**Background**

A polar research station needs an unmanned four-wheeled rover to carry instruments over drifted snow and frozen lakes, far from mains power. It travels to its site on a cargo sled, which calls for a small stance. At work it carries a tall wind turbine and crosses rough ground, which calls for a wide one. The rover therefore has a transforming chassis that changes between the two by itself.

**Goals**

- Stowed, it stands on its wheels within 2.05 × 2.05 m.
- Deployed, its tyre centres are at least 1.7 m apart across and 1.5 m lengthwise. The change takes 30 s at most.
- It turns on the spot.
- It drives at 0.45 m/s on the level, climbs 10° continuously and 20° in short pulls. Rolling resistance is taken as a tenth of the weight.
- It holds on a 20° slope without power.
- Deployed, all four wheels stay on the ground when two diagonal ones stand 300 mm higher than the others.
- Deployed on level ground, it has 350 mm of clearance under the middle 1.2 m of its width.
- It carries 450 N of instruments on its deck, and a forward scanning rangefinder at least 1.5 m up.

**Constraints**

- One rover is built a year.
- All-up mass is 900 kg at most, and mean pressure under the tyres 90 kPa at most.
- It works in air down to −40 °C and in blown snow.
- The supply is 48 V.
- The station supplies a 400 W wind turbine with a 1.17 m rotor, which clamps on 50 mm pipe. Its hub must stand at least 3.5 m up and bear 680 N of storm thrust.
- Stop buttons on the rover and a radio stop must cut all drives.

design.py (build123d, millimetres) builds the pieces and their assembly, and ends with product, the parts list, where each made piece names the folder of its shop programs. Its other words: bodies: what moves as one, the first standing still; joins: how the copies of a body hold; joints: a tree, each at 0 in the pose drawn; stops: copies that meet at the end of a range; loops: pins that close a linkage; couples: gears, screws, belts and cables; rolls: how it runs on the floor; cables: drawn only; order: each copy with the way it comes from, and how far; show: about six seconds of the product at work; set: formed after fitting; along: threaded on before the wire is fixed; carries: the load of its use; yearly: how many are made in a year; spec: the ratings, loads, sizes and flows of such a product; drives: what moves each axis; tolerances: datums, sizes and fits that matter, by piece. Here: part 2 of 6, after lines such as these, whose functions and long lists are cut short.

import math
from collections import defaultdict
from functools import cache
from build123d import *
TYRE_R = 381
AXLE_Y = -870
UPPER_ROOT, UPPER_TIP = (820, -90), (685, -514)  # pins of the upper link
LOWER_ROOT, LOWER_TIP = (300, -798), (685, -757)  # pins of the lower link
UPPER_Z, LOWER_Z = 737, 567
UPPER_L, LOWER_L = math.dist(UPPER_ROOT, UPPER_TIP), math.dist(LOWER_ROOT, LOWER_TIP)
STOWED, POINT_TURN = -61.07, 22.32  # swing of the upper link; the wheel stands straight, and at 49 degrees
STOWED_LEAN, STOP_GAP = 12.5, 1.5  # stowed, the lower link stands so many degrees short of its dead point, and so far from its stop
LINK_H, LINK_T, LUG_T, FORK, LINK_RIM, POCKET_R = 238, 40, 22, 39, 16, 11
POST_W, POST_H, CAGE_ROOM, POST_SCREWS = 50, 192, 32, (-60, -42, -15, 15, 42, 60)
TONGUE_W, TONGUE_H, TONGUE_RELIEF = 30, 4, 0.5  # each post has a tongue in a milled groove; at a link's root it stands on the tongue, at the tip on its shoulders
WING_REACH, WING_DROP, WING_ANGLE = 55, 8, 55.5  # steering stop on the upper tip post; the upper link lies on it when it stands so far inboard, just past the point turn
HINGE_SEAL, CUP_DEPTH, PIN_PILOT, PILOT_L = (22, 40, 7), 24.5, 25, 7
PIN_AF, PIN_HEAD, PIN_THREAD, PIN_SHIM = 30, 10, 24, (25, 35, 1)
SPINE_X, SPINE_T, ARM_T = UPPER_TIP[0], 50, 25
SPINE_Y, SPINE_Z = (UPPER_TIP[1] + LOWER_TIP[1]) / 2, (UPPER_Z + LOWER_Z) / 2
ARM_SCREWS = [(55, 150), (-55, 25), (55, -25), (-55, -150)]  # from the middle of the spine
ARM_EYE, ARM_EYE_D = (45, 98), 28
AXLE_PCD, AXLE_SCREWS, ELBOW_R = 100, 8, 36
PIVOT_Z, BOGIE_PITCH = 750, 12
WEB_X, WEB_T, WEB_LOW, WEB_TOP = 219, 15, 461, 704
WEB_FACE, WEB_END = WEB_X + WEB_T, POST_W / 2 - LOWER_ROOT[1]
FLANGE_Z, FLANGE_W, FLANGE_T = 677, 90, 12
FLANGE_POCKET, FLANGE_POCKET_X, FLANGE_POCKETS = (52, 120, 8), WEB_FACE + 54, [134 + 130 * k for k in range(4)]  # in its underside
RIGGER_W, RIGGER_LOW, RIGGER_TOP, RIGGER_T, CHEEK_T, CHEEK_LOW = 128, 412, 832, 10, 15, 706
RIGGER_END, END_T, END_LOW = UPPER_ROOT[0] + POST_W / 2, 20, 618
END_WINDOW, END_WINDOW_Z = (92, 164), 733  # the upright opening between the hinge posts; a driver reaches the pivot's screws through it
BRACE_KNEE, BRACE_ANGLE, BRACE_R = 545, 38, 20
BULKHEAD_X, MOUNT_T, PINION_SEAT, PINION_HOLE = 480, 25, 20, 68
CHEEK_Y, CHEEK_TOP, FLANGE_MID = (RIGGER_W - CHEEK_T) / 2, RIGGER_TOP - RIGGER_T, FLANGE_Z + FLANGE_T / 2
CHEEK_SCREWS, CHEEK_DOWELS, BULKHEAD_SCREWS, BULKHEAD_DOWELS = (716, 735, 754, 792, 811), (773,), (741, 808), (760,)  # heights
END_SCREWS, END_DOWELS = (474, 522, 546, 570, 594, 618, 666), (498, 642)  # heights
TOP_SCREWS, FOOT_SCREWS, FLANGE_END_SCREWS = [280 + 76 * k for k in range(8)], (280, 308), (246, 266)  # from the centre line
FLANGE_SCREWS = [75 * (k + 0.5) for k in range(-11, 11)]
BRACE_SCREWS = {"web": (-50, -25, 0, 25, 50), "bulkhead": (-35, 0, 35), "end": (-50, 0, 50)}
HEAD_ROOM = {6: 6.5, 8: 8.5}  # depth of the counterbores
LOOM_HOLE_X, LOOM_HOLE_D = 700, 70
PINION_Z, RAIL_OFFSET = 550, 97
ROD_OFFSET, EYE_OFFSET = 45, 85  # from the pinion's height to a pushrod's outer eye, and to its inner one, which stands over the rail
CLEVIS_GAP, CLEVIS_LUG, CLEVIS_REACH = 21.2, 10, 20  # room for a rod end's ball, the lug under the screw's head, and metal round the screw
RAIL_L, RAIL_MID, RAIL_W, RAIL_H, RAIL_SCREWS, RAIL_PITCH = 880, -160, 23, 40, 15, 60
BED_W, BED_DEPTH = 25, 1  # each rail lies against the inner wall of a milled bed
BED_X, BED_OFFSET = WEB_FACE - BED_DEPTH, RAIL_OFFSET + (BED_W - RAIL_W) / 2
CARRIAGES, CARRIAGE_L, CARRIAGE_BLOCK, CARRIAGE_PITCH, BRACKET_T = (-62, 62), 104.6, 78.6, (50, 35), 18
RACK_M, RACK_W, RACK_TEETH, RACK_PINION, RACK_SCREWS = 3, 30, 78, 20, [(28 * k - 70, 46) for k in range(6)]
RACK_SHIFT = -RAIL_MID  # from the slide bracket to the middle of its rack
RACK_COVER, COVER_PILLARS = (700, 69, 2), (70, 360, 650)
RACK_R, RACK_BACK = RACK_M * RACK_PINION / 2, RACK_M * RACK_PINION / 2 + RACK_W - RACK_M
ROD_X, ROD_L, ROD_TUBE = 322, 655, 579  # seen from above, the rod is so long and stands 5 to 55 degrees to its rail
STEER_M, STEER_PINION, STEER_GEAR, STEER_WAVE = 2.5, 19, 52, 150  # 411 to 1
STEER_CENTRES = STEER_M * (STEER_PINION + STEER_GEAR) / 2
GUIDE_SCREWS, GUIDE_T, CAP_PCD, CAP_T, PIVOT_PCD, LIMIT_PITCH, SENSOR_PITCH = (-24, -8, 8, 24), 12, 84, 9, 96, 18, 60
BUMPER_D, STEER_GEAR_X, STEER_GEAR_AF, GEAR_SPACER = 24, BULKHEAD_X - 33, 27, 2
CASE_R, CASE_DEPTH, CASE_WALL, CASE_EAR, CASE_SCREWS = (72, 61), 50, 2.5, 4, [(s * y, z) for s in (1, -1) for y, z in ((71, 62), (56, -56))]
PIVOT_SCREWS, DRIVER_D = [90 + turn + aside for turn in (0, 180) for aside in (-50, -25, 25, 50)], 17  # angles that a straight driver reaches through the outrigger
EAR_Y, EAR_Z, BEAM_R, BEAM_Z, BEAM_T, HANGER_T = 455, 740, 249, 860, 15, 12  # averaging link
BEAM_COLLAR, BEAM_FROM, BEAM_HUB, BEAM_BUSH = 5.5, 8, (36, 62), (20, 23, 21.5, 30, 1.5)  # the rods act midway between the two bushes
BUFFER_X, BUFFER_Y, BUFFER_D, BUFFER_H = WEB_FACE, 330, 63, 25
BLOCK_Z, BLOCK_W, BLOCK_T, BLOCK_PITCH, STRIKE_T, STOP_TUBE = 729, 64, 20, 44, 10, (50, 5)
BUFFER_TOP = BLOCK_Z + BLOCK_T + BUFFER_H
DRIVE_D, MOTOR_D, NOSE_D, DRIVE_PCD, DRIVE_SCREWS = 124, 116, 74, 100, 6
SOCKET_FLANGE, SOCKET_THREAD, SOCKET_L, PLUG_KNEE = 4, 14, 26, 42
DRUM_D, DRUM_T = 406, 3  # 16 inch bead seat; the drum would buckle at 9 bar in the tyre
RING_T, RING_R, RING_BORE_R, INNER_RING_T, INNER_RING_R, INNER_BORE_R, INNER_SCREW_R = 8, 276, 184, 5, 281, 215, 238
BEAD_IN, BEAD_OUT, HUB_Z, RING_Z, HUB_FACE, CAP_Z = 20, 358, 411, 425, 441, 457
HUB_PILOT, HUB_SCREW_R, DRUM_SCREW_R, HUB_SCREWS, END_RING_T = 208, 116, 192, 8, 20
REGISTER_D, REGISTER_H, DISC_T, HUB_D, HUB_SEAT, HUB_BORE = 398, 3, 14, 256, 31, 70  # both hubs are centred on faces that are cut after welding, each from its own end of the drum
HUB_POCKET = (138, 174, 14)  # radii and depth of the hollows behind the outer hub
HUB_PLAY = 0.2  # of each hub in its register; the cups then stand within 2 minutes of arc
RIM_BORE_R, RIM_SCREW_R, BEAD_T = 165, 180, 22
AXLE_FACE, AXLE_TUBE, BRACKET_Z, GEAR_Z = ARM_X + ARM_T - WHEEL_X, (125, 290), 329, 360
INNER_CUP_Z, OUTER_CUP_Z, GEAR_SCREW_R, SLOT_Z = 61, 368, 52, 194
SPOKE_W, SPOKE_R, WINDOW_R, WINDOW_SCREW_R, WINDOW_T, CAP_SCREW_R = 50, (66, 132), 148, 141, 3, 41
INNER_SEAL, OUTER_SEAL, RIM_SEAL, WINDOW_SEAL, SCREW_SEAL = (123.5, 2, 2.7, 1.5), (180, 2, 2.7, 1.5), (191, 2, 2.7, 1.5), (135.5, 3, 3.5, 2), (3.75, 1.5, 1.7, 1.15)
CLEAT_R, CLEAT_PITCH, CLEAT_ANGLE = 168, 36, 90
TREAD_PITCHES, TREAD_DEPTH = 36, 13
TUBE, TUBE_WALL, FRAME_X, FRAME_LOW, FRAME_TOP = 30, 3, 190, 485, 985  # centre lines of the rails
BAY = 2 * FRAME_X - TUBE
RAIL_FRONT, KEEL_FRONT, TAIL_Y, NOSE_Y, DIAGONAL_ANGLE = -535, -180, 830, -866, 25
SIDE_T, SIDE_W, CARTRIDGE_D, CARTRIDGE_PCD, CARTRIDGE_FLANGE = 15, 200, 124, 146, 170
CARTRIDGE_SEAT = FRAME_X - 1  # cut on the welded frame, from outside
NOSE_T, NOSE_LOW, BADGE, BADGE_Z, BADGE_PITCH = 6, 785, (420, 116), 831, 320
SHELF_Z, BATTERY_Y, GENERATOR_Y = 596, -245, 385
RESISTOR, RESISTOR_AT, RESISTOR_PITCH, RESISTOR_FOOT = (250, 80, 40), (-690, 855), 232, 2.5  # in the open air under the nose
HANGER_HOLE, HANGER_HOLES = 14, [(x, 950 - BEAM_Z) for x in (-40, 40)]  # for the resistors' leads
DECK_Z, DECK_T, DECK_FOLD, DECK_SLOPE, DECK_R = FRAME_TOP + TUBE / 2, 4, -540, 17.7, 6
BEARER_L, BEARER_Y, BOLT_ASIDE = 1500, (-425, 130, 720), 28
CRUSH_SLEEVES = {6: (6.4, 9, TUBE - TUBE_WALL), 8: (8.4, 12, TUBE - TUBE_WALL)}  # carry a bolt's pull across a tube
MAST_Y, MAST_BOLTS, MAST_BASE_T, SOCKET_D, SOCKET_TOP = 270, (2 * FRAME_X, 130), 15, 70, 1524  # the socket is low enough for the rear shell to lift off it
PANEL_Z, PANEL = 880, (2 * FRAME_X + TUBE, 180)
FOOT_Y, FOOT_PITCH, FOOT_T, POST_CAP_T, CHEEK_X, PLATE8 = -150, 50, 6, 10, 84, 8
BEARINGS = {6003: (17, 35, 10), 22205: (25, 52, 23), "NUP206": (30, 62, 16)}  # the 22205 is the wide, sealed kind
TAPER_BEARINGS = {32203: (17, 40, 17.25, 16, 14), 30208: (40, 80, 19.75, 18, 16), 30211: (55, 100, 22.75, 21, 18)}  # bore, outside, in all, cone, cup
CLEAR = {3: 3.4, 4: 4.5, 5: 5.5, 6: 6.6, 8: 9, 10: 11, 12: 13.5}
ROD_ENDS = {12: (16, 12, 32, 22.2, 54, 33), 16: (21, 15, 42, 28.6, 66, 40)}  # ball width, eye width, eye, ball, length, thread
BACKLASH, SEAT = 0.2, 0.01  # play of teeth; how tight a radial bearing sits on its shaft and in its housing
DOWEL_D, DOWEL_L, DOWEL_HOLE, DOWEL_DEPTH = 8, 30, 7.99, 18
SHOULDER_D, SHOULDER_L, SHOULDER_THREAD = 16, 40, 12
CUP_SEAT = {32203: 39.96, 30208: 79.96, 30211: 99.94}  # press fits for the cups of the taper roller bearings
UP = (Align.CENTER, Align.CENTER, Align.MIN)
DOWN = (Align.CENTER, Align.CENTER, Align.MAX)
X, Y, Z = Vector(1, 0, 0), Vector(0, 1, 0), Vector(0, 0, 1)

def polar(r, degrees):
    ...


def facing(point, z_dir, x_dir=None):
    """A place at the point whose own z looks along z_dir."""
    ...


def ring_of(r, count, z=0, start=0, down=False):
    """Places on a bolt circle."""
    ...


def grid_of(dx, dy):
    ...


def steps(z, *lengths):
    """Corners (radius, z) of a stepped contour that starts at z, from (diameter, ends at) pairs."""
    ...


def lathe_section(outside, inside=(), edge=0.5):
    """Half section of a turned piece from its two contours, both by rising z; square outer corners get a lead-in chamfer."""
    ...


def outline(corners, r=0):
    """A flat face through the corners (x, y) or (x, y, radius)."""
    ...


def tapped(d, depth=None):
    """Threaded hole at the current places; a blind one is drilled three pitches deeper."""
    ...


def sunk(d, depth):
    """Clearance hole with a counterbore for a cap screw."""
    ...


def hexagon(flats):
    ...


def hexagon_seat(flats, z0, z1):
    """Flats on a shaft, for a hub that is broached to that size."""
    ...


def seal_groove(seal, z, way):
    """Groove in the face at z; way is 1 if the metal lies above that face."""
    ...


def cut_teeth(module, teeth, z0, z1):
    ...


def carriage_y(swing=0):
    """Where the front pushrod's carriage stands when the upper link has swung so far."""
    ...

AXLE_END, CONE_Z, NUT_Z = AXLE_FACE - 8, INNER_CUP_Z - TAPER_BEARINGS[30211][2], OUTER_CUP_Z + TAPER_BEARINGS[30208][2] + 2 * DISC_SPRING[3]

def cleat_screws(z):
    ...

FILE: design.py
@cache
def make_outer_hub():
    shoulder, spigot, step = RING_Z + RING_T, (REGISTER_D - HUB_PLAY) / 2, HUB_Z + REGISTER_H + 0.5
    with BuildPart() as hub:  # its bore lets a socket onto the lock nut
        revolve(Plane.XZ * outline([(44, HUB_Z), (spigot, HUB_Z), (spigot, step), (DRUM_D / 2, step), (DRUM_D / 2, RING_Z), (RING_BORE_R - 0.3, RING_Z), (RING_BORE_R - 0.3, shoulder), (WINDOW_R + 4, shoulder),
                                    (WINDOW_R + 4, HUB_FACE), (HUB_BORE / 2, HUB_FACE), (HUB_BORE / 2, HUB_Z + 5), (44, HUB_Z + 5)]), Axis.Z)
        with BuildSketch(Plane.XY.offset(HUB_FACE)):
            Circle(SPOKE_R[1])
            Circle(SPOKE_R[0], mode=Mode.SUBTRACT)
            with PolarLocations(SPOKE_R[1] / 2, 3):
                Rectangle(SPOKE_R[1] + 10, SPOKE_W, mode=Mode.SUBTRACT)
            fillet(vertices(), 18)
        extrude(amount=HUB_Z - HUB_FACE, mode=Mode.SUBTRACT)
        with BuildSketch(Plane.XY.offset(HUB_FACE)):
            with PolarLocations(sum(SPOKE_R) / 2, 3):
                SlotOverall(62, 22)
        extrude(amount=-14, mode=Mode.SUBTRACT)
        with BuildSketch(Plane.XY.offset(HUB_Z)):
            Circle(HUB_POCKET[1])
            Circle(HUB_POCKET[0], mode=Mode.SUBTRACT)
            Rectangle(DRUM_D, 2 * CLEAT_PITCH + 26, CLEAT_ANGLE, mode=Mode.SUBTRACT)
            fillet(vertices(), POCKET_R)
        extrude(amount=HUB_POCKET[2], mode=Mode.SUBTRACT)
        with Locations(ring_of(DRUM_SCREW_R, HUB_SCREWS, RING_Z)):
            sunk(8, 8.5)
        with Locations(ring_of(GEAR_SCREW_R, 6, HUB_FACE)):
            sunk(10, 12)
        with Locations(ring_of(WINDOW_SCREW_R, 6, HUB_FACE)):
            tapped(4, 11)
        with Locations(ring_of(CAP_SCREW_R, 3, HUB_FACE, 30)):
            tapped(5, 12)
            Cylinder(SCREW_SEAL[0] + SCREW_SEAL[2] / 2, SCREW_SEAL[3], align=DOWN, mode=Mode.SUBTRACT)
        seal_groove(OUTER_SEAL, HUB_Z, 1)
        seal_groove(WINDOW_SEAL, HUB_FACE, -1)
        with Locations(cleat_screws(shoulder)):
            tapped(8, 14)
    return hub.part


@cache
def make_hub_window():
    with BuildPart() as window:
        with BuildSketch():
            Circle(WINDOW_R)
            with PolarLocations(WINDOW_SCREW_R, 6):
                Circle(CLEAR[4] / 2, mode=Mode.SUBTRACT)
            with PolarLocations(CAP_SCREW_R, 3, 30):
                Circle(CLEAR[5] / 2, mode=Mode.SUBTRACT)
        extrude(amount=WINDOW_T)
    return window.part


@cache
def make_hub_cap():
    high = CAP_Z - HUB_FACE - WINDOW_T
    with BuildPart() as cap:
        Cylinder(48, high, align=UP)
        with Locations((0, 0, high)):
            Cylinder(9, 8, align=DOWN, mode=Mode.SUBTRACT)
            with BuildSketch(Plane.XY.offset(high)):
                with PolarLocations(31.5, 6, 30):
                    Circle(14)
            extrude(amount=-8, mode=Mode.SUBTRACT)
        with PolarLocations(CAP_SCREW_R, 3, 30):
            Hole(CLEAR[5] / 2)
    return cap.part


@cache
def make_ring_cleat():
    with BuildPart() as cleat:
        with BuildSketch():
            add(outline([(-12, -55), (34, -62), (34, 62), (-12, 55)], 4))
            with GridLocations(0, CLEAT_PITCH, 1, 3):
                Circle(CLEAR[8] / 2, mode=Mode.SUBTRACT)
        extrude(amount=RING_T)
    return cleat.part


@cache
def make_tyre():
    half, seat, floor = (BEAD_OUT - BEAD_IN) / 2, DRUM_D / 2, TYRE_R - TREAD_DEPTH
    # Tread rows from the middle outward: place across, drop of the crown, tilt, length and width of a block, its slant
    rows = [(24, 1.5, 1, 54, 27, 40), (73, 3.5, 4, 54, 27, -40), (118, 10.5, 14, 48, 32, 25), (155, 31, 48, 38, 40, 0)]
    wall = [(seat, half - BEAD_T), (seat, half), (INNER_RING_R, half), (300, half + 5), (316, half + 4), (329, half - 3), (347, 143), (358, 117), (floor, 52)]
    liner = [(floor - 10, 48), (348, 110), (330, 146), (310, half - 3), (265, half - 9)]
    mirrored = lambda corners: [(r, -z) for r, z in corners[::-1]]
    with BuildPart() as tyre:
        revolve(Plane.XZ * outline(wall + mirrored(wall) + mirrored(liner) + liner), Axis.Z)
        blocks = []
        for row, (across, drop, tilt, long, wide, slant) in enumerate(rows):
            with BuildPart(mode=Mode.PRIVATE) as block:
                Box(wide, long, TREAD_DEPTH + 4, align=DOWN)
                if row in (0, 2):
                    extrude(hexagon(5.5), amount=1.5)  # carbide stud
            for side in (1, -1):
                at = facing((TYRE_R - drop, 0, side * across), Vector(math.cos(math.radians(tilt)), 0, side * math.sin(math.radians(tilt))), Y) * Rot(0, 0, side * slant)
                blocks += [Rot(0, 0, (k + (row + (side < 0)) % 2 / 2) * 360 / TREAD_PITCHES) * at * block.part for k in range(TREAD_PITCHES)]
        add(blocks)
    return tyre.part


@cache
def make_bead_lock():
    half, r = (BEAD_OUT - BEAD_IN) / 2 - BEAD_T, DRUM_D / 2
    end = [(r + 1, half + 0.7), (r + 15, half + 5.5), (r + 15, half - 8), (r + 7, half - 14)]
    with BuildPart() as lock:  # stands between the beads and presses them on the flanges
        revolve(Plane.XZ * outline(end + [(x, -z) for x, z in end[::-1]]), Axis.Z)
        with Locations(ring_of(r, 12)):
            Box(30, 54, 2 * half - 40, mode=Mode.SUBTRACT)
    return lock.part


@cache
def make_cable_elbow():
    with BuildPart() as elbow:
        with BuildSketch():
            RectangleRounded(44, 44, 6)
        extrude(amount=62)
        with Locations(facing((0, 0, 44), X)):
            Cylinder(14, 50, align=UP)
            Cylinder(11, 38, align=UP, mode=Mode.SUBTRACT)
            Cylinder(6.2, 50, align=UP, mode=Mode.SUBTRACT)
        with BuildSketch():
            Circle(31)
            SlotCenterToCenter(2 * ELBOW_R, 12, 45)
            with PolarLocations(ELBOW_R, 2, 45):
                Circle(CLEAR[4] / 2, mode=Mode.SUBTRACT)
        extrude(amount=3)
        Cylinder(24.9, 8, align=DOWN)
        with Locations((0, 0, AXLE_FACE - AXLE_END - ARM_T)):  # its insert goes over the axle's socket
            Cylinder(12.7, SOCKET_THREAD, align=UP, mode=Mode.SUBTRACT)
            Cylinder(10.1, 71, align=UP, mode=Mode.SUBTRACT)
        with Locations((4, 0, 30)):
            Box(32, 18, 48, mode=Mode.SUBTRACT)
    return elbow.part


# ================================================================ linkage
def link_blank(length):
    """A link from pin to pin along X, with a fork at each end; the pins stand along Z."""
    with BuildPart() as blank:
        with BuildSketch(Plane.XY.offset(-LINK_H / 2)):
            with Locations((length / 2, 0)):
                SlotCenterToCenter(length, LINK_T)
        extrude(amount=LINK_H)
        with BuildSketch(Plane.XZ):
            with Locations((0, 0), (length, 0)):
                RectangleRounded(2 * FORK, LINK_H - 2 * LUG_T, 8.5)
        extrude(amount=LINK_T, both=True, mode=Mode.SUBTRACT)
        with Locations((0, 0), (length, 0)):
            tapped(PIN_THREAD)
        with Locations([facing((x, 0, s * LINK_H / 2), Z * s) for x in (0, length) for s in (1, -1)]):
            Cylinder(PIN_PILOT / 2, PILOT_L, align=DOWN, mode=Mode.SUBTRACT)
    return blank.part


@cache
def make_upper_link():
    x0, x1, z = FORK + LINK_RIM, UPPER_L - FORK - LINK_RIM, LINK_H / 2 - LUG_T
    eyes = [(x0 + 16, -z + 10), (x1 - 16, z - 10)]
    pockets = [outline([(x0, z, 24), (x0, -z + 44), (x0 + 46, -z + 44), (x1 - 44, z - 30), (x1 - 44, z)], POCKET_R),
               outline([(x1, -z, 24), (x1, z - 44), (x1 - 46, z - 44), (x0 + 44, -z + 30), (x0 + 44, -z)], POCKET_R)]
    with BuildPart() as link:
        add(link_blank(UPPER_L))
        for side in (1, -1):
            extrude([Plane.XZ.offset(side * LINK_T / 2) * p for p in pockets], amount=17, dir=Y * side, mode=Mode.SUBTRACT)
        with Locations([facing((x, 0, z), Y) for x, z in eyes]):
            Hole(11)
        with Locations((UPPER_L / 2, 0, LINK_H / 2)):
            tapped(5, 12)
    return link.part


@cache
def make_lower_link():
    with BuildPart() as link:
        add(link_blank(LOWER_L))
        wide, high = LOWER_L - 2 * (FORK + LINK_RIM), LINK_H - 2 * LINK_RIM
        with BuildSketch(Plane.XZ.offset(LINK_T / 2)):
            with Locations((LOWER_L / 2, 0)):
                Rectangle(wide, high)
                for way in (1, -1):
                    Rectangle(2 * wide, 10, way * math.degrees(math.atan2(high, wide)), mode=Mode.SUBTRACT)
            fillet(vertices(), 8.5)
        extrude(amount=6 - LINK_T, mode=Mode.SUBTRACT)
    return link.part


@cache
def make_hinge_post(root=False, stop=False):
    """Its tongue is on -Y. The stop is a wing on -X, which keeps the linkage from folding through its dead point in a point turn."""
    r, tongue, swing = POST_W / 2, (TONGUE_W - 0.08) / 2, math.radians(WING_ANGLE)
    foot, shoulder = (-r - TONGUE_H, TONGUE_RELIEF - r) if root else (TONGUE_RELIEF - r - TONGUE_H, -r)
    flank = lambda x: (x * math.cos(swing) - LINK_T / 2) / math.sin(swing)
    half = [(tongue, foot), (tongue, shoulder), (r, shoulder), (r, r, 3)]
    winged = half[:2] + [(WING_REACH, shoulder), (WING_REACH, flank(WING_REACH), 2), (r, flank(r), POCKET_R), half[-1]]
    with BuildPart() as post:
        with BuildSketch():
            add(outline(half + [(-c[0], *c[1:]) for c in (winged if stop else half)[::-1]]))
            if not (root or stop):  # the output arm lies on the spine, and passes this side with a gap
                with Locations((r, 0)):
                    Rectangle(2 * TONGUE_RELIEF, 2 * POST_W, mode=Mode.SUBTRACT)
        extrude(amount=POST_H / 2, both=True)
        if stop:  # the wing ends short of the round corners of the link's fork
            with Locations([(-WING_REACH, 0, s * POST_H / 2) for s in (1, -1)]):
                Box(2 * (WING_REACH - r), 2 * POST_W, 2 * WING_DROP, mode=Mode.SUBTRACT)
        with Locations(facing((0, 0, POST_H / 2), Z), facing((0, 0, -POST_H / 2), -Z)):
            Cylinder(CUP_SEAT[32203] / 2, CUP_DEPTH, align=DOWN, mode=Mode.SUBTRACT)
            Cylinder(CAGE_ROOM / 2, CUP_DEPTH + 3, align=DOWN, mode=Mode.SUBTRACT)
        with Locations([facing((0, foot, z), -Y) for z in POST_SCREWS]):
            tapped(10, 20) if root else Hole(CLEAR[8] / 2)
    return post.part


PIN_REACH, ROD_DROP = (LINK_H - POST_H) / 2 + PIN_SHIM[2] + CUP_DEPTH - TAPER_BEARINGS[32203][2], UPPER_Z - LINK_H / 2 - PIN_SHIM[2] - PINION_Z - ROD_OFFSET
PIN_RUN = (-PILOT_L - 3, -LUG_T - PIN_SHIM[2])  # its thread, from the head
CLEVIS_HEAD = CLEVIS_GAP / 2 + CLEVIS_LUG  # from a rod's eye to the head of its shoulder screw


def shoulder_hole():
    """Reamed through both lugs of a clevis from the current place, and tapped beyond."""
    Cylinder(SHOULDER_D / 2, SHOULDER_L, align=DOWN, mode=Mode.SUBTRACT)
    Cylinder(SHOULDER_THREAD / 2, 2 * SHOULDER_L, align=DOWN, mode=Mode.SUBTRACT)


@cache
def make_hinge_pin(rod_drop=0):
    """Screws tight into a lug, centred by its pilot, on a shim that is picked to preload the bearing; for the high pushrod it runs on, rod_drop to the eye."""
    bore, _, _, cone, _ = TAPER_BEARINGS[32203]
    head = rod_drop - ROD_ENDS[16][0] / 2 - 3 if rod_drop else PIN_HEAD
    shank = steps(-PIN_REACH - cone, (bore - 0.01, -PIN_REACH), (HINGE_SEAL[0], PIN_RUN[1])) + [(PIN_THREAD / 2, PIN_RUN[1] + 1), (PIN_THREAD / 2, PIN_RUN[0])]
    shank += steps(PIN_RUN[0], (21.5, -PILOT_L), (PIN_PILOT - 0.02, 0), (2 * PIN_AF, head))
    with BuildPart() as pin:
        revolve(lathe_section(shank + (steps(head, (21, head + 3), (15.98, head + 21), (13, head + 25), (16, head + 46)) if rod_drop else [])), Axis.Z)
        with BuildSketch():
            RegularPolygon(PIN_AF / 2, 6, major_radius=False)
        extrude(amount=200, both=True, mode=Mode.INTERSECT)
    return pin.part


SPINE_U, SPINE_V = (UPPER_TIP[1] - LOWER_TIP[1] - POST_W) / 2, (UPPER_Z - LOWER_Z + POST_H) / 2
SPINE_POCKET, LOOM_WAY, CLIP_TAIL = 21, 17, 19  # the loom lies in the inboard pocket, out of the pushrods' way, and leaves it by a notch
HORN_EYE = Vector(SPINE_U + POST_W / 2, PINION_Z - ROD_OFFSET - SPINE_Z)
POST_SEAT, GROOVE_L = Vector(SPINE_U, UPPER_Z - SPINE_Z), POST_H + 44  # middle of the face that a tip post stands on; its groove runs out at both ends


@cache
def make_output_spine(horn=False):
    """Lies in its own XY, X rearward and Y up; the plain one is turned end for end. The horn is a clevis for the low pushrod, under the upper hinge."""
    half = [(SPINE_U, -15), (SPINE_U, SPINE_V), (60, SPINE_V)]
    eye = HORN_EYE
    foot, top, tip = eye.Y - CLEVIS_HEAD, eye.Y + 49.5, eye.X + CLEVIS_REACH
    reach = [(-36, foot, 12), (tip, foot, 4), (tip, top, 6), (90, top, 30), (52, -62, 12)]
    with BuildPart() as spine:
        extrude(outline(half + [(-u, -v) for u, v in half] + reach * horn), amount=SPINE_T / 2, both=True)
        if horn:
            with BuildSketch(), Locations(eye + X * CLEVIS_REACH):
                SlotCenterToCenter(4 * CLEVIS_REACH, CLEVIS_GAP)
            extrude(amount=SPINE_T, both=True, mode=Mode.SUBTRACT)
            with Locations([facing((tip, eye.Y, side * CLEVIS_REACH), Z * side) for side in (1, -1)]):  # the rod's lock nut swings past here
                Box(4 * CLEVIS_REACH, 130, SPINE_T, align=UP, mode=Mode.SUBTRACT)
            with Locations(facing((eye.X, foot, 0), -Y)):
                shoulder_hole()
        pocket = outline([(62, 8), (62, 62), (22, 68), (14, 108), (-36, 62), (-30, 6), (-62, -8), (-62, -62), (-22, -68), (-14, -108), (36, -62), (30, -6)], 8.5)
        for side in (1, -1):
            extrude(Pos(0, 0, side * SPINE_T / 2) * pocket, amount=SPINE_POCKET, dir=Z * -side, mode=Mode.SUBTRACT)
        inboard = -1 if horn else 1
        with Locations(facing((0, inboard * 130, inboard * SPINE_T / 2), Z * inboard)):
            Box(LOOM_WAY, 100, SPINE_POCKET, align=DOWN, mode=Mode.SUBTRACT)
        with Locations((-CLIP_TAIL, 0)):
            tapped(5)
        with Locations(ARM_SCREWS):
            tapped(10)
        with Locations(ARM_EYE, -Vector(ARM_EYE)):
            Hole(ARM_EYE_D / 2)
        for end in (1, -1):
            with Locations(facing((POST_SEAT - X * TONGUE_H) * end, X * end)):
                Box(GROOVE_L, TONGUE_W, TONGUE_H, align=UP, mode=Mode.SUBTRACT)
                with Locations([(z, 0) for z in POST_SCREWS]):
                    tapped(8, 17)
    return spine.part


AXLE_UV = (AXLE_Y - SPINE_Y, TYRE_R - SPINE_Z)


@cache
def make_output_arm():
    u, v = AXLE_UV
    with BuildPart() as arm:
        with BuildSketch():
            add(outline([(SPINE_U - 11, -15, 30), (SPINE_U - 11, SPINE_V, 8), (60, SPINE_V, 30), (-120, 12, 80), (u - 108, v + 20, 80), (u - 36, v - 106, 80), (-20, -205, 60)]))
        extrude(amount=ARM_T / 2, both=True)
        pockets = [outline([(12, 108), (-36, 62), (-28, -28), (-70, -8), (-98, -2), (-150, -82), (-42, -122), (-20, -140), (28, -42), (24, 2), (66, 8), (66, 62), (20, 68)], POCKET_R),
                   outline([(-162, -98), (u + 6, v + 80), (u + 82, v + 30), (-62, -186), (-92, -128)], POCKET_R)]
        for side in (1, -1):
            extrude([Pos(0, 0, side * ARM_T / 2) * p for p in pockets], amount=7, dir=Z * -side, mode=Mode.SUBTRACT)
        with Locations(ARM_SCREWS):
            Hole(CLEAR[10] / 2)
        with Locations(ARM_EYE):
            Hole(ARM_EYE_D / 2)
        with Locations(AXLE_UV):
            Hole(25)
            with PolarLocations(AXLE_PCD / 2, AXLE_SCREWS, 180 / AXLE_SCREWS):
                Hole(CLEAR[10] / 2)
            with Locations([at for side in (1, -1) for at in ring_of(ELBOW_R, 2, side * ARM_T / 2, side * 45, side < 0)]):
                tapped(4, 10)
    return arm.part


@cache
def make_pushrod():
    with BuildPart() as rod:
        Cylinder(11, ROD_TUBE, align=UP)
        Hole(7)
        with Locations(facing((0, 0, 0), -Z), facing((0, 0, ROD_TUBE), Z)):
            tapped(16, 36)
    return rod.part


@cache
def make_cable_clip():
    with BuildPart() as clip:
        with BuildSketch(Plane.YZ):
            with Locations((0, 10)):
                Circle(10)
            with Locations((-12, 1)):
                Rectangle(30, 2)
            with Locations((0, 10)):
                Circle(8, mode=Mode.SUBTRACT)
        extrude(amount=8, both=True)
        with Locations((0, -CLIP_TAIL)):
            Hole(CLEAR[5] / 2)
    return clip.part


# ================================================================ bogie; its plates lie in their own XY, X along the rover and Y up
def rail_screws():
    return [RAIL_MID + (k - (RAIL_SCREWS - 1) / 2) * RAIL_PITCH for k in range(RAIL_SCREWS)]


BUMPERS = [RAIL_MID + s * ((RAIL_L + BUMPER_D) / 2 + 1) for s in (1, -1)]  # keep the carriages on the rail while the pushrods are off
LIMITS = [round(s * RACK_TEETH * math.pi * RACK_M / 2 + RACK_SHIFT - carriage_y(swing)) for s, swing in ((-1, STOWED), (1, POINT_TURN))]  # under the high rack's ends; the rod ends set the wheels to them
GUIDE_OFFSET = RACK_BACK + 0.1 + GUIDE_T / 2
BEARING_X = (WEB_FACE - BEARINGS[22205][2], BULKHEAD_X + PINION_SEAT - BEARINGS[22205][2])  # where the rack pinion's bearings begin
GEAR_END, PINION_TEETH = BEARING_X[1] - GEAR_SPACER, (BED_X + RAIL_H - RACK_W, BED_X + RAIL_H - 1)


def pivot_screws(z=0):
    return [Pos(*polar(PIVOT_PCD / 2, angle), z) for angle in PIVOT_SCREWS]


def post_groove(x, z, way):
    """For a root post's tongue, in the face at z; way is 1 if the metal lies above that face."""
    with Locations(facing((x, 0, z), Z * way)):
        Box(TONGUE_W, 2000, TONGUE_H, align=UP, mode=Mode.SUBTRACT)


def edge_holes(screws, depth, dowels=()):
    """M8 threads and dowel holes in a plate's edge."""
    with Locations(screws):
        tapped(8, depth)
    for at in dowels:
        with Locations(at):
            Cylinder(DOWEL_HOLE / 2, DOWEL_DEPTH, align=DOWN, mode=Mode.SUBTRACT)
        with Locations(at * Pos(0, 0, -DOWEL_DEPTH)):
            Cone(0, DOWEL_HOLE / 2, 0.3 * DOWEL_HOLE, align=DOWN, mode=Mode.SUBTRACT)


def both_sides(y, heights):
    return [(s * y, z) for s in (1, -1) for z in heights]


END_Y = WEB_END + END_T / 2
WEB_SCREWS, WEB_DOWELS = both_sides(CHEEK_Y, CHEEK_SCREWS) + both_sides(END_Y, END_SCREWS), both_sides(CHEEK_Y, CHEEK_DOWELS) + both_sides(END_Y, END_DOWELS)
BRACE_ROWS = {"web": (WEB_X + WEB_T / 2, RIGGER_LOW), "bulkhead": (BULKHEAD_X + MOUNT_T / 2, RIGGER_LOW), "end": (RIGGER_END + END_T / 2, END_LOW - RIGGER_T)}


def brace_screws(row):
    x, z = BRACE_ROWS[row]
    return [facing((x, y, z), -Z) for y in BRACE_SCREWS[row]]


@cache
def make_bogie_web():
    foot, end, block = RIGGER_LOW + RIGGER_T, WEB_END + END_T, BLOCK_W / 2
    half = [(110, foot), (140, 436, 20), (645, 436, 20), (680, WEB_LOW, 20), (end, WEB_LOW), (end, WEB_TOP), (EAR_Y + 34, WEB_TOP, 8), (EAR_Y + 16, EAR_Z + 18, 16),
            (EAR_Y - 16, EAR_Z + 18, 16), (EAR_Y - 34, WEB_TOP, 8), (BUFFER_Y + block + 12, WEB_TOP, 8), (BUFFER_Y + block, BLOCK_Z), (BUFFER_Y - block, BLOCK_Z),
            (BUFFER_Y - block - 12, WEB_TOP, 8), (125, WEB_TOP, 20), (80, RIGGER_TOP + 10, 10)]
    with BuildPart() as web:
        with BuildSketch():
            add(outline(half + [(-c[0], *c[1:]) for c in half[::-1]]))
            with Locations((-600, 520), (600, 520)):
                SlotOverall(230, 32, mode=Mode.SUBTRACT)
            with Locations((0, PIVOT_Z)):
                Circle(25.15, mode=Mode.SUBTRACT)
                with Locations(pivot_screws()):
                    Circle(CLEAR[10] / 2, mode=Mode.SUBTRACT)
            with Locations((0, PINION_Z)):
                Circle(PINION_HOLE / 2, mode=Mode.SUBTRACT)
        extrude(amount=WEB_T)
        with BuildSketch(Plane.XY.offset(WEB_T)), Locations([(s * RAIL_MID, PINION_Z + s * BED_OFFSET) for s in (1, -1)]):
            SlotCenterToCenter(BUMPERS[0] - BUMPERS[1], BED_W)
        extrude(amount=-BED_DEPTH, mode=Mode.SUBTRACT)
        with Locations([(s * y, PINION_Z + s * offset) for s in (1, -1) for row, offset in ((rail_screws(), RAIL_OFFSET), (BUMPERS, BED_OFFSET)) for y in row], [Pos(0, PINION_Z) * at for at in ring_of(CAP_PCD / 2, 4, start=45)]):
            tapped(6)
        with Locations([(s * y, PINION_Z) for s in (1, -1) for y in COVER_PILLARS]):
            tapped(5)
        with Locations([(y, PINION_Z + s * GUIDE_OFFSET) for s in (1, -1) for y in GUIDE_SCREWS]):
            Hole(CLEAR[6] / 2)
        with Locations([(y, PINION_Z + ROD_OFFSET + s * LIMIT_PITCH / 2) for s in (1, -1) for y in LIMITS]):
            tapped(4)
        with Locations((-EAR_Y, EAR_Z), (EAR_Y, EAR_Z)):
            Hole(6.1)
        for d, spots in ((8, WEB_SCREWS), (6, [(y, FLANGE_MID) for y in FLANGE_SCREWS])):
            with Locations([facing((y, z, 0), -Z) for y, z in spots]):
                sunk(d, HEAD_ROOM[d])
        with Locations(WEB_DOWELS):
            Hole(DOWEL_HOLE / 2)
        edge_holes([facing((y, foot, WEB_T / 2), -Y) for y in BRACE_SCREWS["web"]], 18)
        edge_holes([facing((s * BUFFER_Y + y, BLOCK_Z, WEB_T / 2), Y) for s in (1, -1) for _, y in grid_of(0, BLOCK_PITCH)], 17)
    return web.part

@cache
def make_bogie_end(opposite=False):
    tip = LOWER_ROOT[0] + POST_W / 2
    with BuildPart() as end:  # X across the rover
        extrude(outline([(WEB_FACE, WEB_LOW), (tip, WEB_LOW, 6), (tip, WEB_TOP, 30), (WEB_FACE, WEB_TOP)]), amount=END_T)
        post_groove(LOWER_ROOT[0], END_T * opposite, -1 if opposite else 1)
        with Locations([(LOWER_ROOT[0], LOWER_Z + z) for z in POST_SCREWS]):
            Hole(CLEAR[10] / 2)
        with Locations([(x, FLANGE_MID) for x in FLANGE_END_SCREWS]):
            Hole(CLEAR[6] / 2)
        screws, dowels = ([facing((WEB_FACE, z, END_T / 2), -X) for z in heights] for heights in (END_SCREWS, END_DOWELS))
        edge_holes(screws, 21, dowels)
    return end.part


@cache
def make_plate(long, wide, thick, *holes, corner=0):
    """A rectangular plate with holes (x, y, diameter)."""
    with BuildPart() as plate:
        with BuildSketch():
            RectangleRounded(long, wide, corner) if corner else Rectangle(long, wide)
            for x, y, d in holes:
                with Locations((x, y)):
                    Circle(d / 2, mode=Mode.SUBTRACT)
        extrude(amount=thick)
    return plate.part


RIGGER_L, RIGGER_MID = RIGGER_END - WEB_FACE, (RIGGER_END + WEB_FACE) / 2


@cache
def make_bogie_flange():
    """Stiffens the web and roofs the rails; its slanted edges stop the lower links short of their dead point."""
    lean, edge = math.radians(STOWED_LEAN), WEB_FACE + FLANGE_W
    toe = LOWER_ROOT[0] - (LINK_T / 2 + STOP_GAP) / math.cos(lean)
    half = [(WEB_FACE, WEB_END), (toe, WEB_END), (toe, -LOWER_ROOT[1], 20), (edge, -LOWER_ROOT[1] - (edge - toe) / math.tan(lean), 50)]
    with BuildPart() as flange:
        with BuildSketch():
            add(outline(half + [(c[0], -c[1], *c[2:]) for c in half[::-1]]))
            with Locations([(WEB_FACE + 3, y) for y in LIMITS]):
                Circle(8, mode=Mode.SUBTRACT)
        extrude(amount=FLANGE_T)
        with BuildSketch(), Locations([(FLANGE_POCKET_X, s * y) for s in (1, -1) for y in FLANGE_POCKETS]):
            RectangleRounded(*FLANGE_POCKET[:2], POCKET_R)
        extrude(amount=FLANGE_POCKET[2], mode=Mode.SUBTRACT)
        with Locations([facing((WEB_FACE, y, FLANGE_T / 2), -X) for y in FLANGE_SCREWS]):
            tapped(6, 19)
        with Locations([facing((x, s * WEB_END, FLANGE_T / 2), Y * s) for s in (1, -1) for x in FLANGE_END_SCREWS]):
            tapped(6, 13)
        with Locations([facing((x, y, 0), -Z) for y, x in both_sides(CHEEK_Y, FOOT_SCREWS)]):
            sunk(6, HEAD_ROOM[6])
    return flange.part


def make_rigger_top():
    """It stops 1 mm short of the web and of the end plate, which bear on the cheeks."""
    holes = [(x - RIGGER_MID, 0, LOOM_HOLE_D) for x in (330, 560, LOOM_HOLE_X)] + [(x - RIGGER_MID, y, CLEAR[6]) for y, x in both_sides(CHEEK_Y, TOP_SCREWS)]
    return make_plate(RIGGER_L - 2, RIGGER_W, RIGGER_T, *holes)


@cache
def make_rigger_cheek():
    top, foot, toe, middle = CHEEK_TOP, FLANGE_Z + FLANGE_T, WEB_FACE + FLANGE_W, CHEEK_T / 2
    with BuildPart() as cheek:  # X across the rover
        with BuildSketch():
            add(outline([(WEB_FACE, top), (WEB_FACE, CHEEK_LOW), (WEB_FACE + 30, CHEEK_LOW, 8.5), (WEB_FACE + 30, foot), (toe, foot), (toe + 17, CHEEK_LOW, 10), (RIGGER_END, CHEEK_LOW), (RIGGER_END, top)]))
            with Locations([(x, (top + CHEEK_LOW) / 2) for x in (330, 420, 560, 655, 750)]):
                Circle(36, mode=Mode.SUBTRACT)
            for heights, d in ((BULKHEAD_SCREWS, CLEAR[8]), (BULKHEAD_DOWELS, DOWEL_HOLE)):
                with Locations([(BULKHEAD_X + MOUNT_T / 2, z) for z in heights]):
                    Circle(d / 2, mode=Mode.SUBTRACT)
        extrude(amount=CHEEK_T)
        screws, dowels = ([facing((x, z, middle), out) for x, out in ((WEB_FACE, -X), (RIGGER_END, X)) for z in heights] for heights in (CHEEK_SCREWS, CHEEK_DOWELS))
        edge_holes(screws, 21, dowels)
        with Locations([facing((x, top, middle), Y) for x in TOP_SCREWS]):
            tapped(6, 12)
        with Locations([facing((x, foot, middle), -Y) for x in FOOT_SCREWS]):
            tapped(6, 17)
    return cheek.part


BRACE_ENDS = (WEB_X - 5, RIGGER_END + END_T)
BRACE_ELBOW = BRACE_KNEE + (END_LOW - RIGGER_T - RIGGER_LOW) / math.tan(math.radians(BRACE_ANGLE))


@cache
def make_rigger_brace():
    """Lies under the web, the bulkhead and the end plate."""
    (root, tip), back, wide = BRACE_ENDS, RIGGER_T * math.tan(math.radians(BRACE_ANGLE / 2)), BRACE_R + RIGGER_T
    under = [(root, RIGGER_LOW), (BRACE_KNEE, RIGGER_LOW, wide), (BRACE_ELBOW, END_LOW - RIGGER_T, BRACE_R), (tip, END_LOW - RIGGER_T)]
    over = [(tip, END_LOW), (BRACE_ELBOW - back, END_LOW, wide), (BRACE_KNEE - back, RIGGER_LOW + RIGGER_T, BRACE_R), (root, RIGGER_LOW + RIGGER_T)]
    with BuildPart() as brace:
        extrude(Plane.XZ * outline(under + over), amount=RIGGER_W / 2, both=True)
        with Locations([at for row in BRACE_ROWS for at in brace_screws(row)]):
            Hole(CLEAR[8] / 2, RIGGER_T)
    return brace.part


@cache
def make_rigger_end():
    y = POST_W / 2 - UPPER_ROOT[1]
    half = [(RIGGER_W / 2, END_LOW), (RIGGER_W / 2, UPPER_Z - POST_H / 2, 9), (y, UPPER_Z - POST_H / 2, 6), (y, UPPER_Z + POST_H / 2, 6)]
    with BuildPart() as end:
        extrude(outline(half + [(-c[0], *c[1:]) for c in half[::-1]]), amount=END_T)
        for s in (1, -1):
            post_groove(s * UPPER_ROOT[1], 0, 1)
        with Locations([(s * UPPER_ROOT[1], UPPER_Z + z) for s in (1, -1) for z in POST_SCREWS]):
            Hole(CLEAR[10] / 2)
        with BuildSketch(), Locations((0, END_WINDOW_Z)):
            RectangleRounded(*END_WINDOW, 8.5)
        extrude(amount=END_T, mode=Mode.SUBTRACT)
        with Locations([(y, z, END_T) for y, z in both_sides(CHEEK_Y, CHEEK_SCREWS)]):
            sunk(8, HEAD_ROOM[8])
        with Locations(both_sides(CHEEK_Y, CHEEK_DOWELS)):
            Hole(DOWEL_HOLE / 2)
        edge_holes([facing((y, END_LOW, END_T / 2), -Y) for y in BRACE_SCREWS["end"]], 18)
    return end.part


@cache
def make_steering_bulkhead():
    low, high, narrow, wide = RIGGER_LOW + RIGGER_T, CHEEK_TOP - 1, RIGGER_W / 2 - CHEEK_T, CASE_R[0] + 8
    half = [(narrow, low), (narrow, 450, 12), (wide, 476, 12), (wide, 672, 12), (narrow, 698, 12), (narrow, high)]
    drive = Pos(0, PINION_Z + STEER_CENTRES)
    with BuildPart() as bulkhead:  # z runs outward
        extrude(outline(half + [(-c[0], *c[1:]) for c in half[::-1]]), amount=MOUNT_T)
        with Locations(drive):
            Hole(NOSE_D / 2)
        with Locations([drive * at for at in ring_of(DRIVE_PCD / 2, DRIVE_SCREWS, 0, 90, down=True)]):
            sunk(8, 9)
        with Locations(facing((0, PINION_Z, 0), -Z)):
            CounterBoreHole(22, (BEARINGS[22205][1] - SEAT) / 2, PINION_SEAT)
        with Locations((0, PIVOT_Z)):
            Hole(25)
            with Locations(pivot_screws()):
                Hole(DRIVER_D / 2)
        with Locations([(s * SENSOR_PITCH / 2, PINION_Z, MOUNT_T) for s in (1, -1)], [facing((y, PINION_Z + z, 0), -Z) for y, z in CASE_SCREWS]):
            tapped(4, 10)
        screws, dowels = ([facing((y, z, MOUNT_T / 2), X * y) for y, z in both_sides(narrow, heights)] for heights in (BULKHEAD_SCREWS, BULKHEAD_DOWELS))
        edge_holes(screws + [facing((y, low, MOUNT_T / 2), -Y) for y in BRACE_SCREWS["bulkhead"]], 17, dowels)
    return bulkhead.part


@cache
def make_gear_case():
    """Holds the steering gears' grease; its origin is on the rack pinion's axis, and its rim is bedded in sealant on the bulkhead."""
    with BuildSketch() as plan:
        Circle(CASE_R[0])
        with Locations((0, STEER_CENTRES)):
            Circle(CASE_R[1])
        make_hull()
    with BuildPart() as case:
        extrude(plan.sketch, amount=CASE_DEPTH)
        fillet(case.edges().group_by(Axis.Z)[-1], 2 * CASE_WALL)
        with BuildSketch():
            for y, z in CASE_SCREWS:
                with Locations((y - math.copysign(5, y), z)):
                    SlotCenterToCenter(10, 13)
        extrude(amount=CASE_EAR)
        with BuildPart(mode=Mode.SUBTRACT) as room:
            extrude(offset(plan.sketch, -CASE_WALL, mode=Mode.PRIVATE), amount=CASE_DEPTH - CASE_WALL)
            fillet(room.edges().group_by(Axis.Z)[-1], CASE_WALL)
        Hole(17.5)
        with Locations(CASE_SCREWS):
            Hole(CLEAR[4] / 2)
    return case.part


@cache
def make_rack_pinion():
    with BuildPart() as shaft:  # z is the distance from the centre line
        revolve(lathe_section(steps(BEARING_X[0], (25 + SEAT, WEB_FACE), (31, PINION_TEETH[0]), (RACK_M * (RACK_PINION + 2), PINION_TEETH[1]), (33, STEER_GEAR_X), (30.5, GEAR_END - 0.5),
                                    (25 + SEAT, BULKHEAD_X + PINION_SEAT))), Axis.Z)
        cut_teeth(RACK_M, RACK_PINION, *PINION_TEETH)
        hexagon_seat(STEER_GEAR_AF, STEER_GEAR_X, GEAR_END)
    return shaft.part


@cache
def make_steering_gear():
    with BuildPart() as gear:
        revolve(lathe_section(steps(STEER_GEAR_X, (STEER_M * (STEER_GEAR + 2), STEER_GEAR_X + 26), (48, GEAR_END)), steps(STEER_GEAR_X, (STEER_GEAR_AF - 0.2, GEAR_END))), Axis.Z)
        cut_teeth(STEER_M, STEER_GEAR, STEER_GEAR_X, STEER_GEAR_X + 26)
        extrude(hexagon(STEER_GEAR_AF), amount=BULKHEAD_X, mode=Mode.SUBTRACT)
        with Locations(ring_of(41, 6, STEER_GEAR_X, 30)):
            Hole(12)
    return gear.part


CAP_FLOOR = BEARING_X[0] - 4


@cache
def make_pinion_cap():
    with BuildPart() as cap:  # its shoulder stays clear of the bearing
        revolve(lathe_section(steps(CAP_FLOOR - 3, (62, WEB_X - CAP_T), (98, WEB_X), (PINION_HOLE - 0.15, WEB_FACE)),
                              steps(CAP_FLOOR - 3, (0, CAP_FLOOR), (44, BEARING_X[0] - 1.5), (BEARINGS[22205][1] - SEAT, WEB_FACE))), Axis.Z)
        with Locations(ring_of(CAP_PCD / 2, 4, WEB_X, 45)):
            Hole(CLEAR[6] / 2)
    return cap.part


# Rail, carriage, rack and bracket: origin on the floor of the rails' beds at the pinion's height, X along the rover, Y toward the rail, Z outward
@cache
def make_rail():
    with BuildPart() as rail:
        with BuildSketch(Plane.YZ.offset(RAIL_MID)):
            with Locations((RAIL_OFFSET, 0)):
                add(rail_section(0))
        extrude(amount=RAIL_L / 2, both=True)
        with Locations([(x, RAIL_OFFSET, 22) for x in rail_screws()]):
            CounterBoreHole(3.5, 5.5, 9)
    return rail.part


def rail_section(play):
    r = RAIL_W / 2 + play
    half = [(r, -play), (r, 10), (r - 3.2, 12.8), (r - 3.2, 15), (r, 17.6), (r, 22 + play)]
    return outline(half + [(-y, z) for y, z in half[::-1]])


def carriage_screws(z, middles=(0,)):
    return [(middle + x, RAIL_OFFSET + y, z) for middle in middles for x, y in grid_of(*CARRIAGE_PITCH)]


@cache
def make_carriage():
    with BuildPart() as carriage:
        with Locations((0, RAIL_OFFSET, 5.5)):
            Box(CARRIAGE_BLOCK, 48, RAIL_H - 5.5, align=UP)
            Box(CARRIAGE_L, 46, RAIL_H - 7.5, align=UP)
        extrude(Plane.YZ * Pos(RAIL_OFFSET, 0) * rail_section(0.15), amount=CARRIAGE_L, both=True, mode=Mode.SUBTRACT)
        with Locations(carriage_screws(RAIL_H)):
            Cylinder(3, 8, align=DOWN, mode=Mode.SUBTRACT)
    return carriage.part


@cache
def make_rack():
    pitch, lean = math.pi * RACK_M, math.tan(math.radians(20))
    half = lambda rise: pitch / 4 + BACKLASH / 2 - rise * lean
    gap = outline([(-half(-RACK_M), -RACK_M), (half(-RACK_M), -RACK_M), (half(1.25 * RACK_M), 1.25 * RACK_M), (-half(1.25 * RACK_M), 1.25 * RACK_M)])
    with BuildPart() as rack:
        with BuildSketch(Plane.XY.offset(RAIL_H - RACK_W)):
            with Locations((0, RACK_BACK)):
                Rectangle(RACK_TEETH * pitch, RACK_W, align=(Align.CENTER, Align.MAX))
            with Locations((0, RACK_R)), GridLocations(pitch, 0, RACK_TEETH, 1):
                add(gap, mode=Mode.SUBTRACT)
        extrude(amount=RACK_W)
        with Locations([(x - RACK_SHIFT, y, RAIL_H) for x, y in RACK_SCREWS]):
            tapped(8, 16)
    return rack.part


@cache
def make_slide_bracket():
    eye, near, far, long = ROD_X - BED_X, RACK_R + 6, RAIL_OFFSET + 26, CARRIAGES[1] + 34
    with BuildPart() as bracket:
        extrude(Pos(0, 0, RAIL_H) * outline([(-long, near), (long, near), (long, far), (-long, far)], 5), amount=BRACKET_T)
        with BuildSketch(Plane.XY.offset(RAIL_H)):
            for low, high in ((EYE_OFFSET - CLEVIS_HEAD, EYE_OFFSET - CLEVIS_GAP / 2), (EYE_OFFSET + CLEVIS_GAP / 2, far)):
                with Locations((0, (low + high) / 2)):
                    RectangleRounded(2 * CLEVIS_REACH, high - low, 2)
        extrude(amount=eye + CLEVIS_REACH - RAIL_H)
        with Locations(facing((0, EYE_OFFSET - CLEVIS_HEAD, eye), -Y)):
            shoulder_hole()
        with Locations(carriage_screws(0, CARRIAGES)):
            Hole(CLEAR[6] / 2)
        with Locations(RACK_SCREWS):
            Hole(CLEAR[8] / 2)
    return bracket.part


@cache
def make_rack_guide():
    with BuildPart() as guide:
        with Locations((0, GUIDE_OFFSET)):
            Box(64, GUIDE_T, RAIL_H - 2, align=UP)
        with Locations([facing((x, GUIDE_OFFSET, 0), -Z) for x in GUIDE_SCREWS]):
            tapped(6, 14)
    return guide.part


@cache
def make_rack_cover():
    """Closes the space between the racks from the pinion to one end of the bogie."""
    long, wide, thick = RACK_COVER
    with BuildPart() as cover:
        with BuildSketch():
            add(outline([(0.25, -wide / 2), (long, -wide / 2, 6), (long, wide / 2, 6), (0.25, wide / 2)]))
            Circle(22, mode=Mode.SUBTRACT)
            with Locations([(x, 0) for x in COVER_PILLARS]):
                Circle(CLEAR[5] / 2, mode=Mode.SUBTRACT)
        extrude(amount=thick)
    return cover.part


@cache
def make_bumper():
    with BuildPart() as bumper:
        Cylinder(BUMPER_D / 2, 30, align=UP)
        with Locations((0, 0, 30)):
            CounterBoreHole(CLEAR[6] / 2, 5.5, 17)
    return bumper.part


@cache
def make_flat_sensor(long, wide, high, pitch):
    with BuildPart() as sensor:
        with BuildSketch():
            RectangleRounded(long, wide, 4)
        extrude(amount=high)
        with Locations((pitch / 2, 0, high), (-pitch / 2, 0, high)):
            sunk(4, high - 3)
    return sensor.part


# ================================================================ bogie pivot and averaging link
CARTRIDGE_Z = (82, FRAME_X + 13)
PIVOT_CUPS, PIVOT_END, PIVOT_SLEEVE = (CARTRIDGE_Z[0] + 35, CARTRIDGE_Z[1] - 37), 66, 12
PIVOT_NUT = PIVOT_CUPS[0] - TAPER_BEARINGS[30211][2] - PIVOT_SLEEVE


@cache
def make_pivot_shaft():
    with BuildPart() as shaft:  # M55 x 2 at its inner end
        revolve(lathe_section(steps(PIVOT_END, (55, PIVOT_NUT), (52, PIVOT_NUT + 4), (55, PIVOT_CUPS[1] + TAPER_BEARINGS[30211][2]), (68, CARTRIDGE_Z[1] - 11), (80, WEB_X - 14), (116, WEB_X), (49.95, WEB_X + 10)),
                              steps(PIVOT_END, (32, WEB_X + 10))), Axis.Z)
        with Locations(pivot_screws(WEB_X)):
            tapped(10)
    return shaft.part


@cache
def make_pivot_sleeve():
    with BuildPart() as sleeve:  # the track of the inner seal
        revolve(lathe_section(steps(0, (80, PIVOT_SLEEVE - 2), (68, PIVOT_SLEEVE)), steps(0, (55.05, PIVOT_SLEEVE))), Axis.Z)
    return sleeve.part


@cache
def make_pivot_cartridge():
    with BuildPart() as cartridge:
        revolve(lathe_section(steps(CARTRIDGE_Z[0], (CARTRIDGE_D - 0.1, CARTRIDGE_SEAT), (CARTRIDGE_FLANGE, CARTRIDGE_Z[1])), steps(CARTRIDGE_Z[0], (CUP_SEAT[30211], PIVOT_CUPS[0]), (88, PIVOT_CUPS[1]), (CUP_SEAT[30211], CARTRIDGE_Z[1]))), Axis.Z)
        with Locations(ring_of(CARTRIDGE_PCD / 2, 8, CARTRIDGE_Z[1])):
            sunk(8, 6)
    return cartridge.part


@cache
def make_averaging_beam():
    with BuildPart() as beam:
        with BuildSketch():
            add(outline([(-BEAM_R - 16, -13, 12), (0, -36, 200), (BEAM_R + 16, -13, 12), (BEAM_R + 16, 13, 12), (0, 36, 200), (-BEAM_R - 16, 13, 12)]))
        extrude(amount=BEAM_T)
        Hole(BEAM_HUB[0] / 2 + 0.15)
        with Locations((BEAM_R, 0), (-BEAM_R, 0)):
            Hole(6.1)
    return beam.part


@cache
def make_beam_hub():
    d, long = BEAM_HUB
    with BuildPart() as hub:
        revolve(lathe_section(steps(0, (d, long)), steps(0, (BEAM_BUSH[1], long))), Axis.Z)
    return hub.part


@cache
def make_beam_hanger():
    with BuildPart() as hanger:
        extrude(outline([(-110, DECK_Z - BEAM_Z - 6, 4), (-110, FRAME_TOP - BEAM_Z - 25, 4), (0, -50, 28), (110, FRAME_TOP - BEAM_Z - 25, 4), (110, DECK_Z - BEAM_Z - 6, 4)]), amount=HANGER_T)
        Hole(8)
        with Locations(HANGER_HOLES):
            Hole(HANGER_HOLE / 2)
    return hanger.part


BEAM_END, BEAM_THREAD = BEAM_COLLAR + BEAM_HUB[1] + 2 * BEAM_BUSH[4] + 0.2, (-HANGER_T - 26, -HANGER_T - 2)


@cache
def make_beam_pin():
    with BuildPart() as pin:
        revolve(lathe_section(steps(BEAM_THREAD[0], (16, BEAM_THREAD[1]), (13, BEAM_THREAD[1] + 3), (15.97, 0), (2 * PIN_AF, BEAM_COLLAR), (BEAM_BUSH[0] - 0.03, BEAM_END))), Axis.Z)
        with BuildSketch():
            RegularPolygon(PIN_AF / 2, 6, major_radius=False)
        extrude(amount=100, both=True, mode=Mode.INTERSECT)
        with Locations((0, 0, BEAM_END)):
            tapped(6, 14)
    return pin.part


@cache
def make_beam_bush():
    bore, outside, long, flange, thick = BEAM_BUSH
    with BuildPart() as bush:
        revolve(lathe_section(steps(0, (flange, thick), (outside + 0.04, long)), steps(0, (bore, long))), Axis.Z)
    return bush.part


@cache
def make_averaging_rod():
    with BuildPart() as rod:
        with BuildSketch():
            RegularPolygon(9, 6, major_radius=False)
        extrude(amount=(BEAM_Z - EAR_Z) / 2 - ROD_ENDS[12][4] + 24, both=True)
        tapped(12)
    return rod.part


@cache
def make_buffer():
    with BuildPart() as buffer:
        Cylinder(BUFFER_D / 2, BUFFER_H, align=UP)
        fillet(buffer.edges().sort_by(Axis.Z)[-1], 3)
        Cylinder(6, BLOCK_T - 2, align=DOWN)
    return buffer.part


BLOCK_SCREWS = [(WEB_X + WEB_T / 2 - BUFFER_X, y) for _, y in grid_of(0, BLOCK_PITCH)]


@cache
def make_stop_block():
    with BuildPart() as block:
        with BuildSketch():
            RectangleRounded(BLOCK_W, BLOCK_W, 6)
        extrude(amount=BLOCK_T)
        tapped(12)
        with Locations([(x, y, BLOCK_T) for x, y in BLOCK_SCREWS]):
            sunk(8, HEAD_ROOM[8])
    return block.part


# ================================================================ body frame
@cache
def make_square_tube(length, start=0, end=0, size=TUBE, wall=TUBE_WALL):
    """Along Y from 0; a mitre leans its cut toward +Y at the top."""
    with BuildPart() as tube:
        with BuildSketch(Plane.XZ.offset(size)):
            RectangleRounded(size, size, wall)
            Rectangle(size - 2 * wall, size - 2 * wall, mode=Mode.SUBTRACT)
        extrude(amount=-length - 2 * size)
        split(bisect_by=Plane((0, 0, 0), X, Y.rotate(Axis.X, -start)))
        split(bisect_by=Plane((0, length, 0), X, -Y.rotate(Axis.X, -end)))
    return tube.part


DIAGONAL_L = (KEEL_FRONT - NOSE_Y) / math.cos(math.radians(DIAGONAL_ANGLE))
DIAGONAL_Z = FRAME_LOW + (KEEL_FRONT - NOSE_Y) * math.tan(math.radians(DIAGONAL_ANGLE))
DECK_BOLTS = [y + BOLT_ASIDE for y in BEARER_Y]
RAIL_HOLES = [*DECK_BOLTS, MAST_Y - MAST_BOLTS[1] / 2, MAST_Y + MAST_BOLTS[1] / 2]
PANEL_SCREWS = grid_of(2 * FRAME_X, PANEL[1] - 50)


def sleeved_hole(d):
    """Across a square tube at the current places; the lower wall lets a crush sleeve in."""
    Hole(CLEAR[d] / 2)
    Cylinder(CRUSH_SLEEVES[d][1] / 2 + 0.1, TUBE, align=DOWN, mode=Mode.SUBTRACT)


@cache
def make_top_rail():
    with BuildPart() as rail:
        add(make_square_tube(TAIL_Y - RAIL_FRONT))
        with Locations([(0, y - RAIL_FRONT) for y in RAIL_HOLES]):
            sleeved_hole(8)
    return rail.part


def make_keel_rail():
    return make_square_tube(TAIL_Y - KEEL_FRONT, DIAGONAL_ANGLE / 2)


def make_diagonal():
    return make_square_tube(DIAGONAL_L, -DIAGONAL_ANGLE, -DIAGONAL_ANGLE / 2)


def make_cross_tube():
    return make_square_tube(BAY)


def make_frame_post():
    return make_square_tube(FRAME_TOP - FRAME_LOW - TUBE)


@cache
def make_tail_post():
    with BuildPart() as post:
        add(make_frame_post())
        with Locations([(0, PANEL_Z + z - FRAME_LOW - TUBE / 2) for x, z in PANEL_SCREWS if x > 0]):
            sleeved_hole(6)
    return post.part


STOP_BEAM_L = 2 * BUFFER_X + BLOCK_W


def strike_place(end):
    """Where a buffer's top meets the body at that end of the bogie's travel, on the centre line."""
    return Pos(0, 0, PIVOT_Z) * Rot(end * BOGIE_PITCH, 0, 0) * Pos(0, end * BUFFER_Y, BUFFER_TOP - PIVOT_Z)


@cache
def make_side_plate():
    """Its arms carry the stop beams, and bear on the top rail between the deck's bolts."""
    low, high, arm = FRAME_LOW + TUBE / 2, FRAME_TOP - TUBE / 2, GENERATOR_Y - TUBE / 2
    half = [(SIDE_W / 2, low), (SIDE_W / 2, 790, 25), (arm, 838), (arm, 922), (312, 922, 10), (312, high), (228, high), (228, 905, 15), (SIDE_W / 2, 905, 15), (SIDE_W / 2, high)]
    with BuildPart() as plate:
        with BuildSketch():
            add(outline(half + [(-c[0], *c[1:]) for c in half[::-1]]))
            with Locations((0, PIVOT_Z)):
                Circle(CARTRIDGE_D / 2, mode=Mode.SUBTRACT)
            with Locations((0, 570), (0, 905)):
                RectangleRounded(120, 80, 20, mode=Mode.SUBTRACT)
            for end in (1, -1):
                _, y, z = (strike_place(end) * Pos(0, 0, STRIKE_T + STOP_TUBE[0] / 2)).position
                with Locations((y, z)):
                    RectangleRounded(STOP_TUBE[0] + 0.4, STOP_TUBE[0] + 0.4, STOP_TUBE[1], end * BOGIE_PITCH, mode=Mode.SUBTRACT)
        extrude(amount=SIDE_T)
        with Locations((0, PIVOT_Z, SIDE_T)):
            Cylinder(CARTRIDGE_FLANGE / 2 + 1, FRAME_X - CARTRIDGE_SEAT, align=DOWN, mode=Mode.SUBTRACT)
            with PolarLocations(CARTRIDGE_PCD / 2, 8):
                tapped(8)
    return plate.part


def make_pivot_bulkhead():
    return make_plate(BAY, 200, PLATE8, (0, 0, 110))


def make_stop_beam():
    return make_square_tube(STOP_BEAM_L, 0, 0, *STOP_TUBE)


def make_strike_plate():
    return make_plate(BLOCK_W, BLOCK_W, STRIKE_T, corner=6)


def deck_under(y):
    return DECK_Z - max(DECK_FOLD - y, 0) * math.tan(math.radians(DECK_SLOPE))


def diagonal_top(y):
    angle = math.radians(DIAGONAL_ANGLE)
    return DIAGONAL_Z + TUBE / 2 / math.cos(angle) - (y - NOSE_Y) * math.tan(angle)


@cache
def make_nose_side():
    """Stands on the diagonal, flush with the frame's side, so that the bogie passes it by 14 mm."""
    rail = FRAME_TOP - TUBE / 2
    with BuildPart() as side:
        extrude(outline([(NOSE_Y, diagonal_top(NOSE_Y)), (-793, diagonal_top(-793)), (DECK_FOLD - 5, NOSE_LOW + 10, 6), (DECK_FOLD - 5, rail - 30, 15), (RAIL_FRONT + TUBE, rail - 10, 4), (RAIL_FRONT + TUBE, rail),
                         (RAIL_FRONT, rail), (RAIL_FRONT, DECK_Z - 7), (DECK_FOLD - 18, DECK_Z - 7), (NOSE_Y, deck_under(NOSE_Y) - 1)]), amount=NOSE_T)
        with Locations(RESISTOR_AT), Locations(grid_of(RESISTOR_PITCH, 0)):
            tapped(5)
    return side.part


@cache
def make_resistor():
    long, wide, high = RESISTOR
    with BuildPart() as resistor:
        with BuildSketch():
            Rectangle(long, wide)
            with Locations(grid_of(RESISTOR_PITCH, 0)):
                Circle(CLEAR[5] / 2, mode=Mode.SUBTRACT)
        extrude(amount=RESISTOR_FOOT)
        Box(long - 40, wide, high, align=UP)
        with Locations((0, 0, high)), GridLocations(0, 12, 1, 6):
            Box(long, 6, 5, align=DOWN, mode=Mode.SUBTRACT)
    return resistor.part


NOSE_H = 2 * (BADGE_Z - NOSE_LOW)


def make_nose_plate():
    return make_plate(2 * FRAME_X + TUBE, NOSE_H, NOSE_T, (BADGE_PITCH / 2, 0, 6), (-BADGE_PITCH / 2, 0, 6))
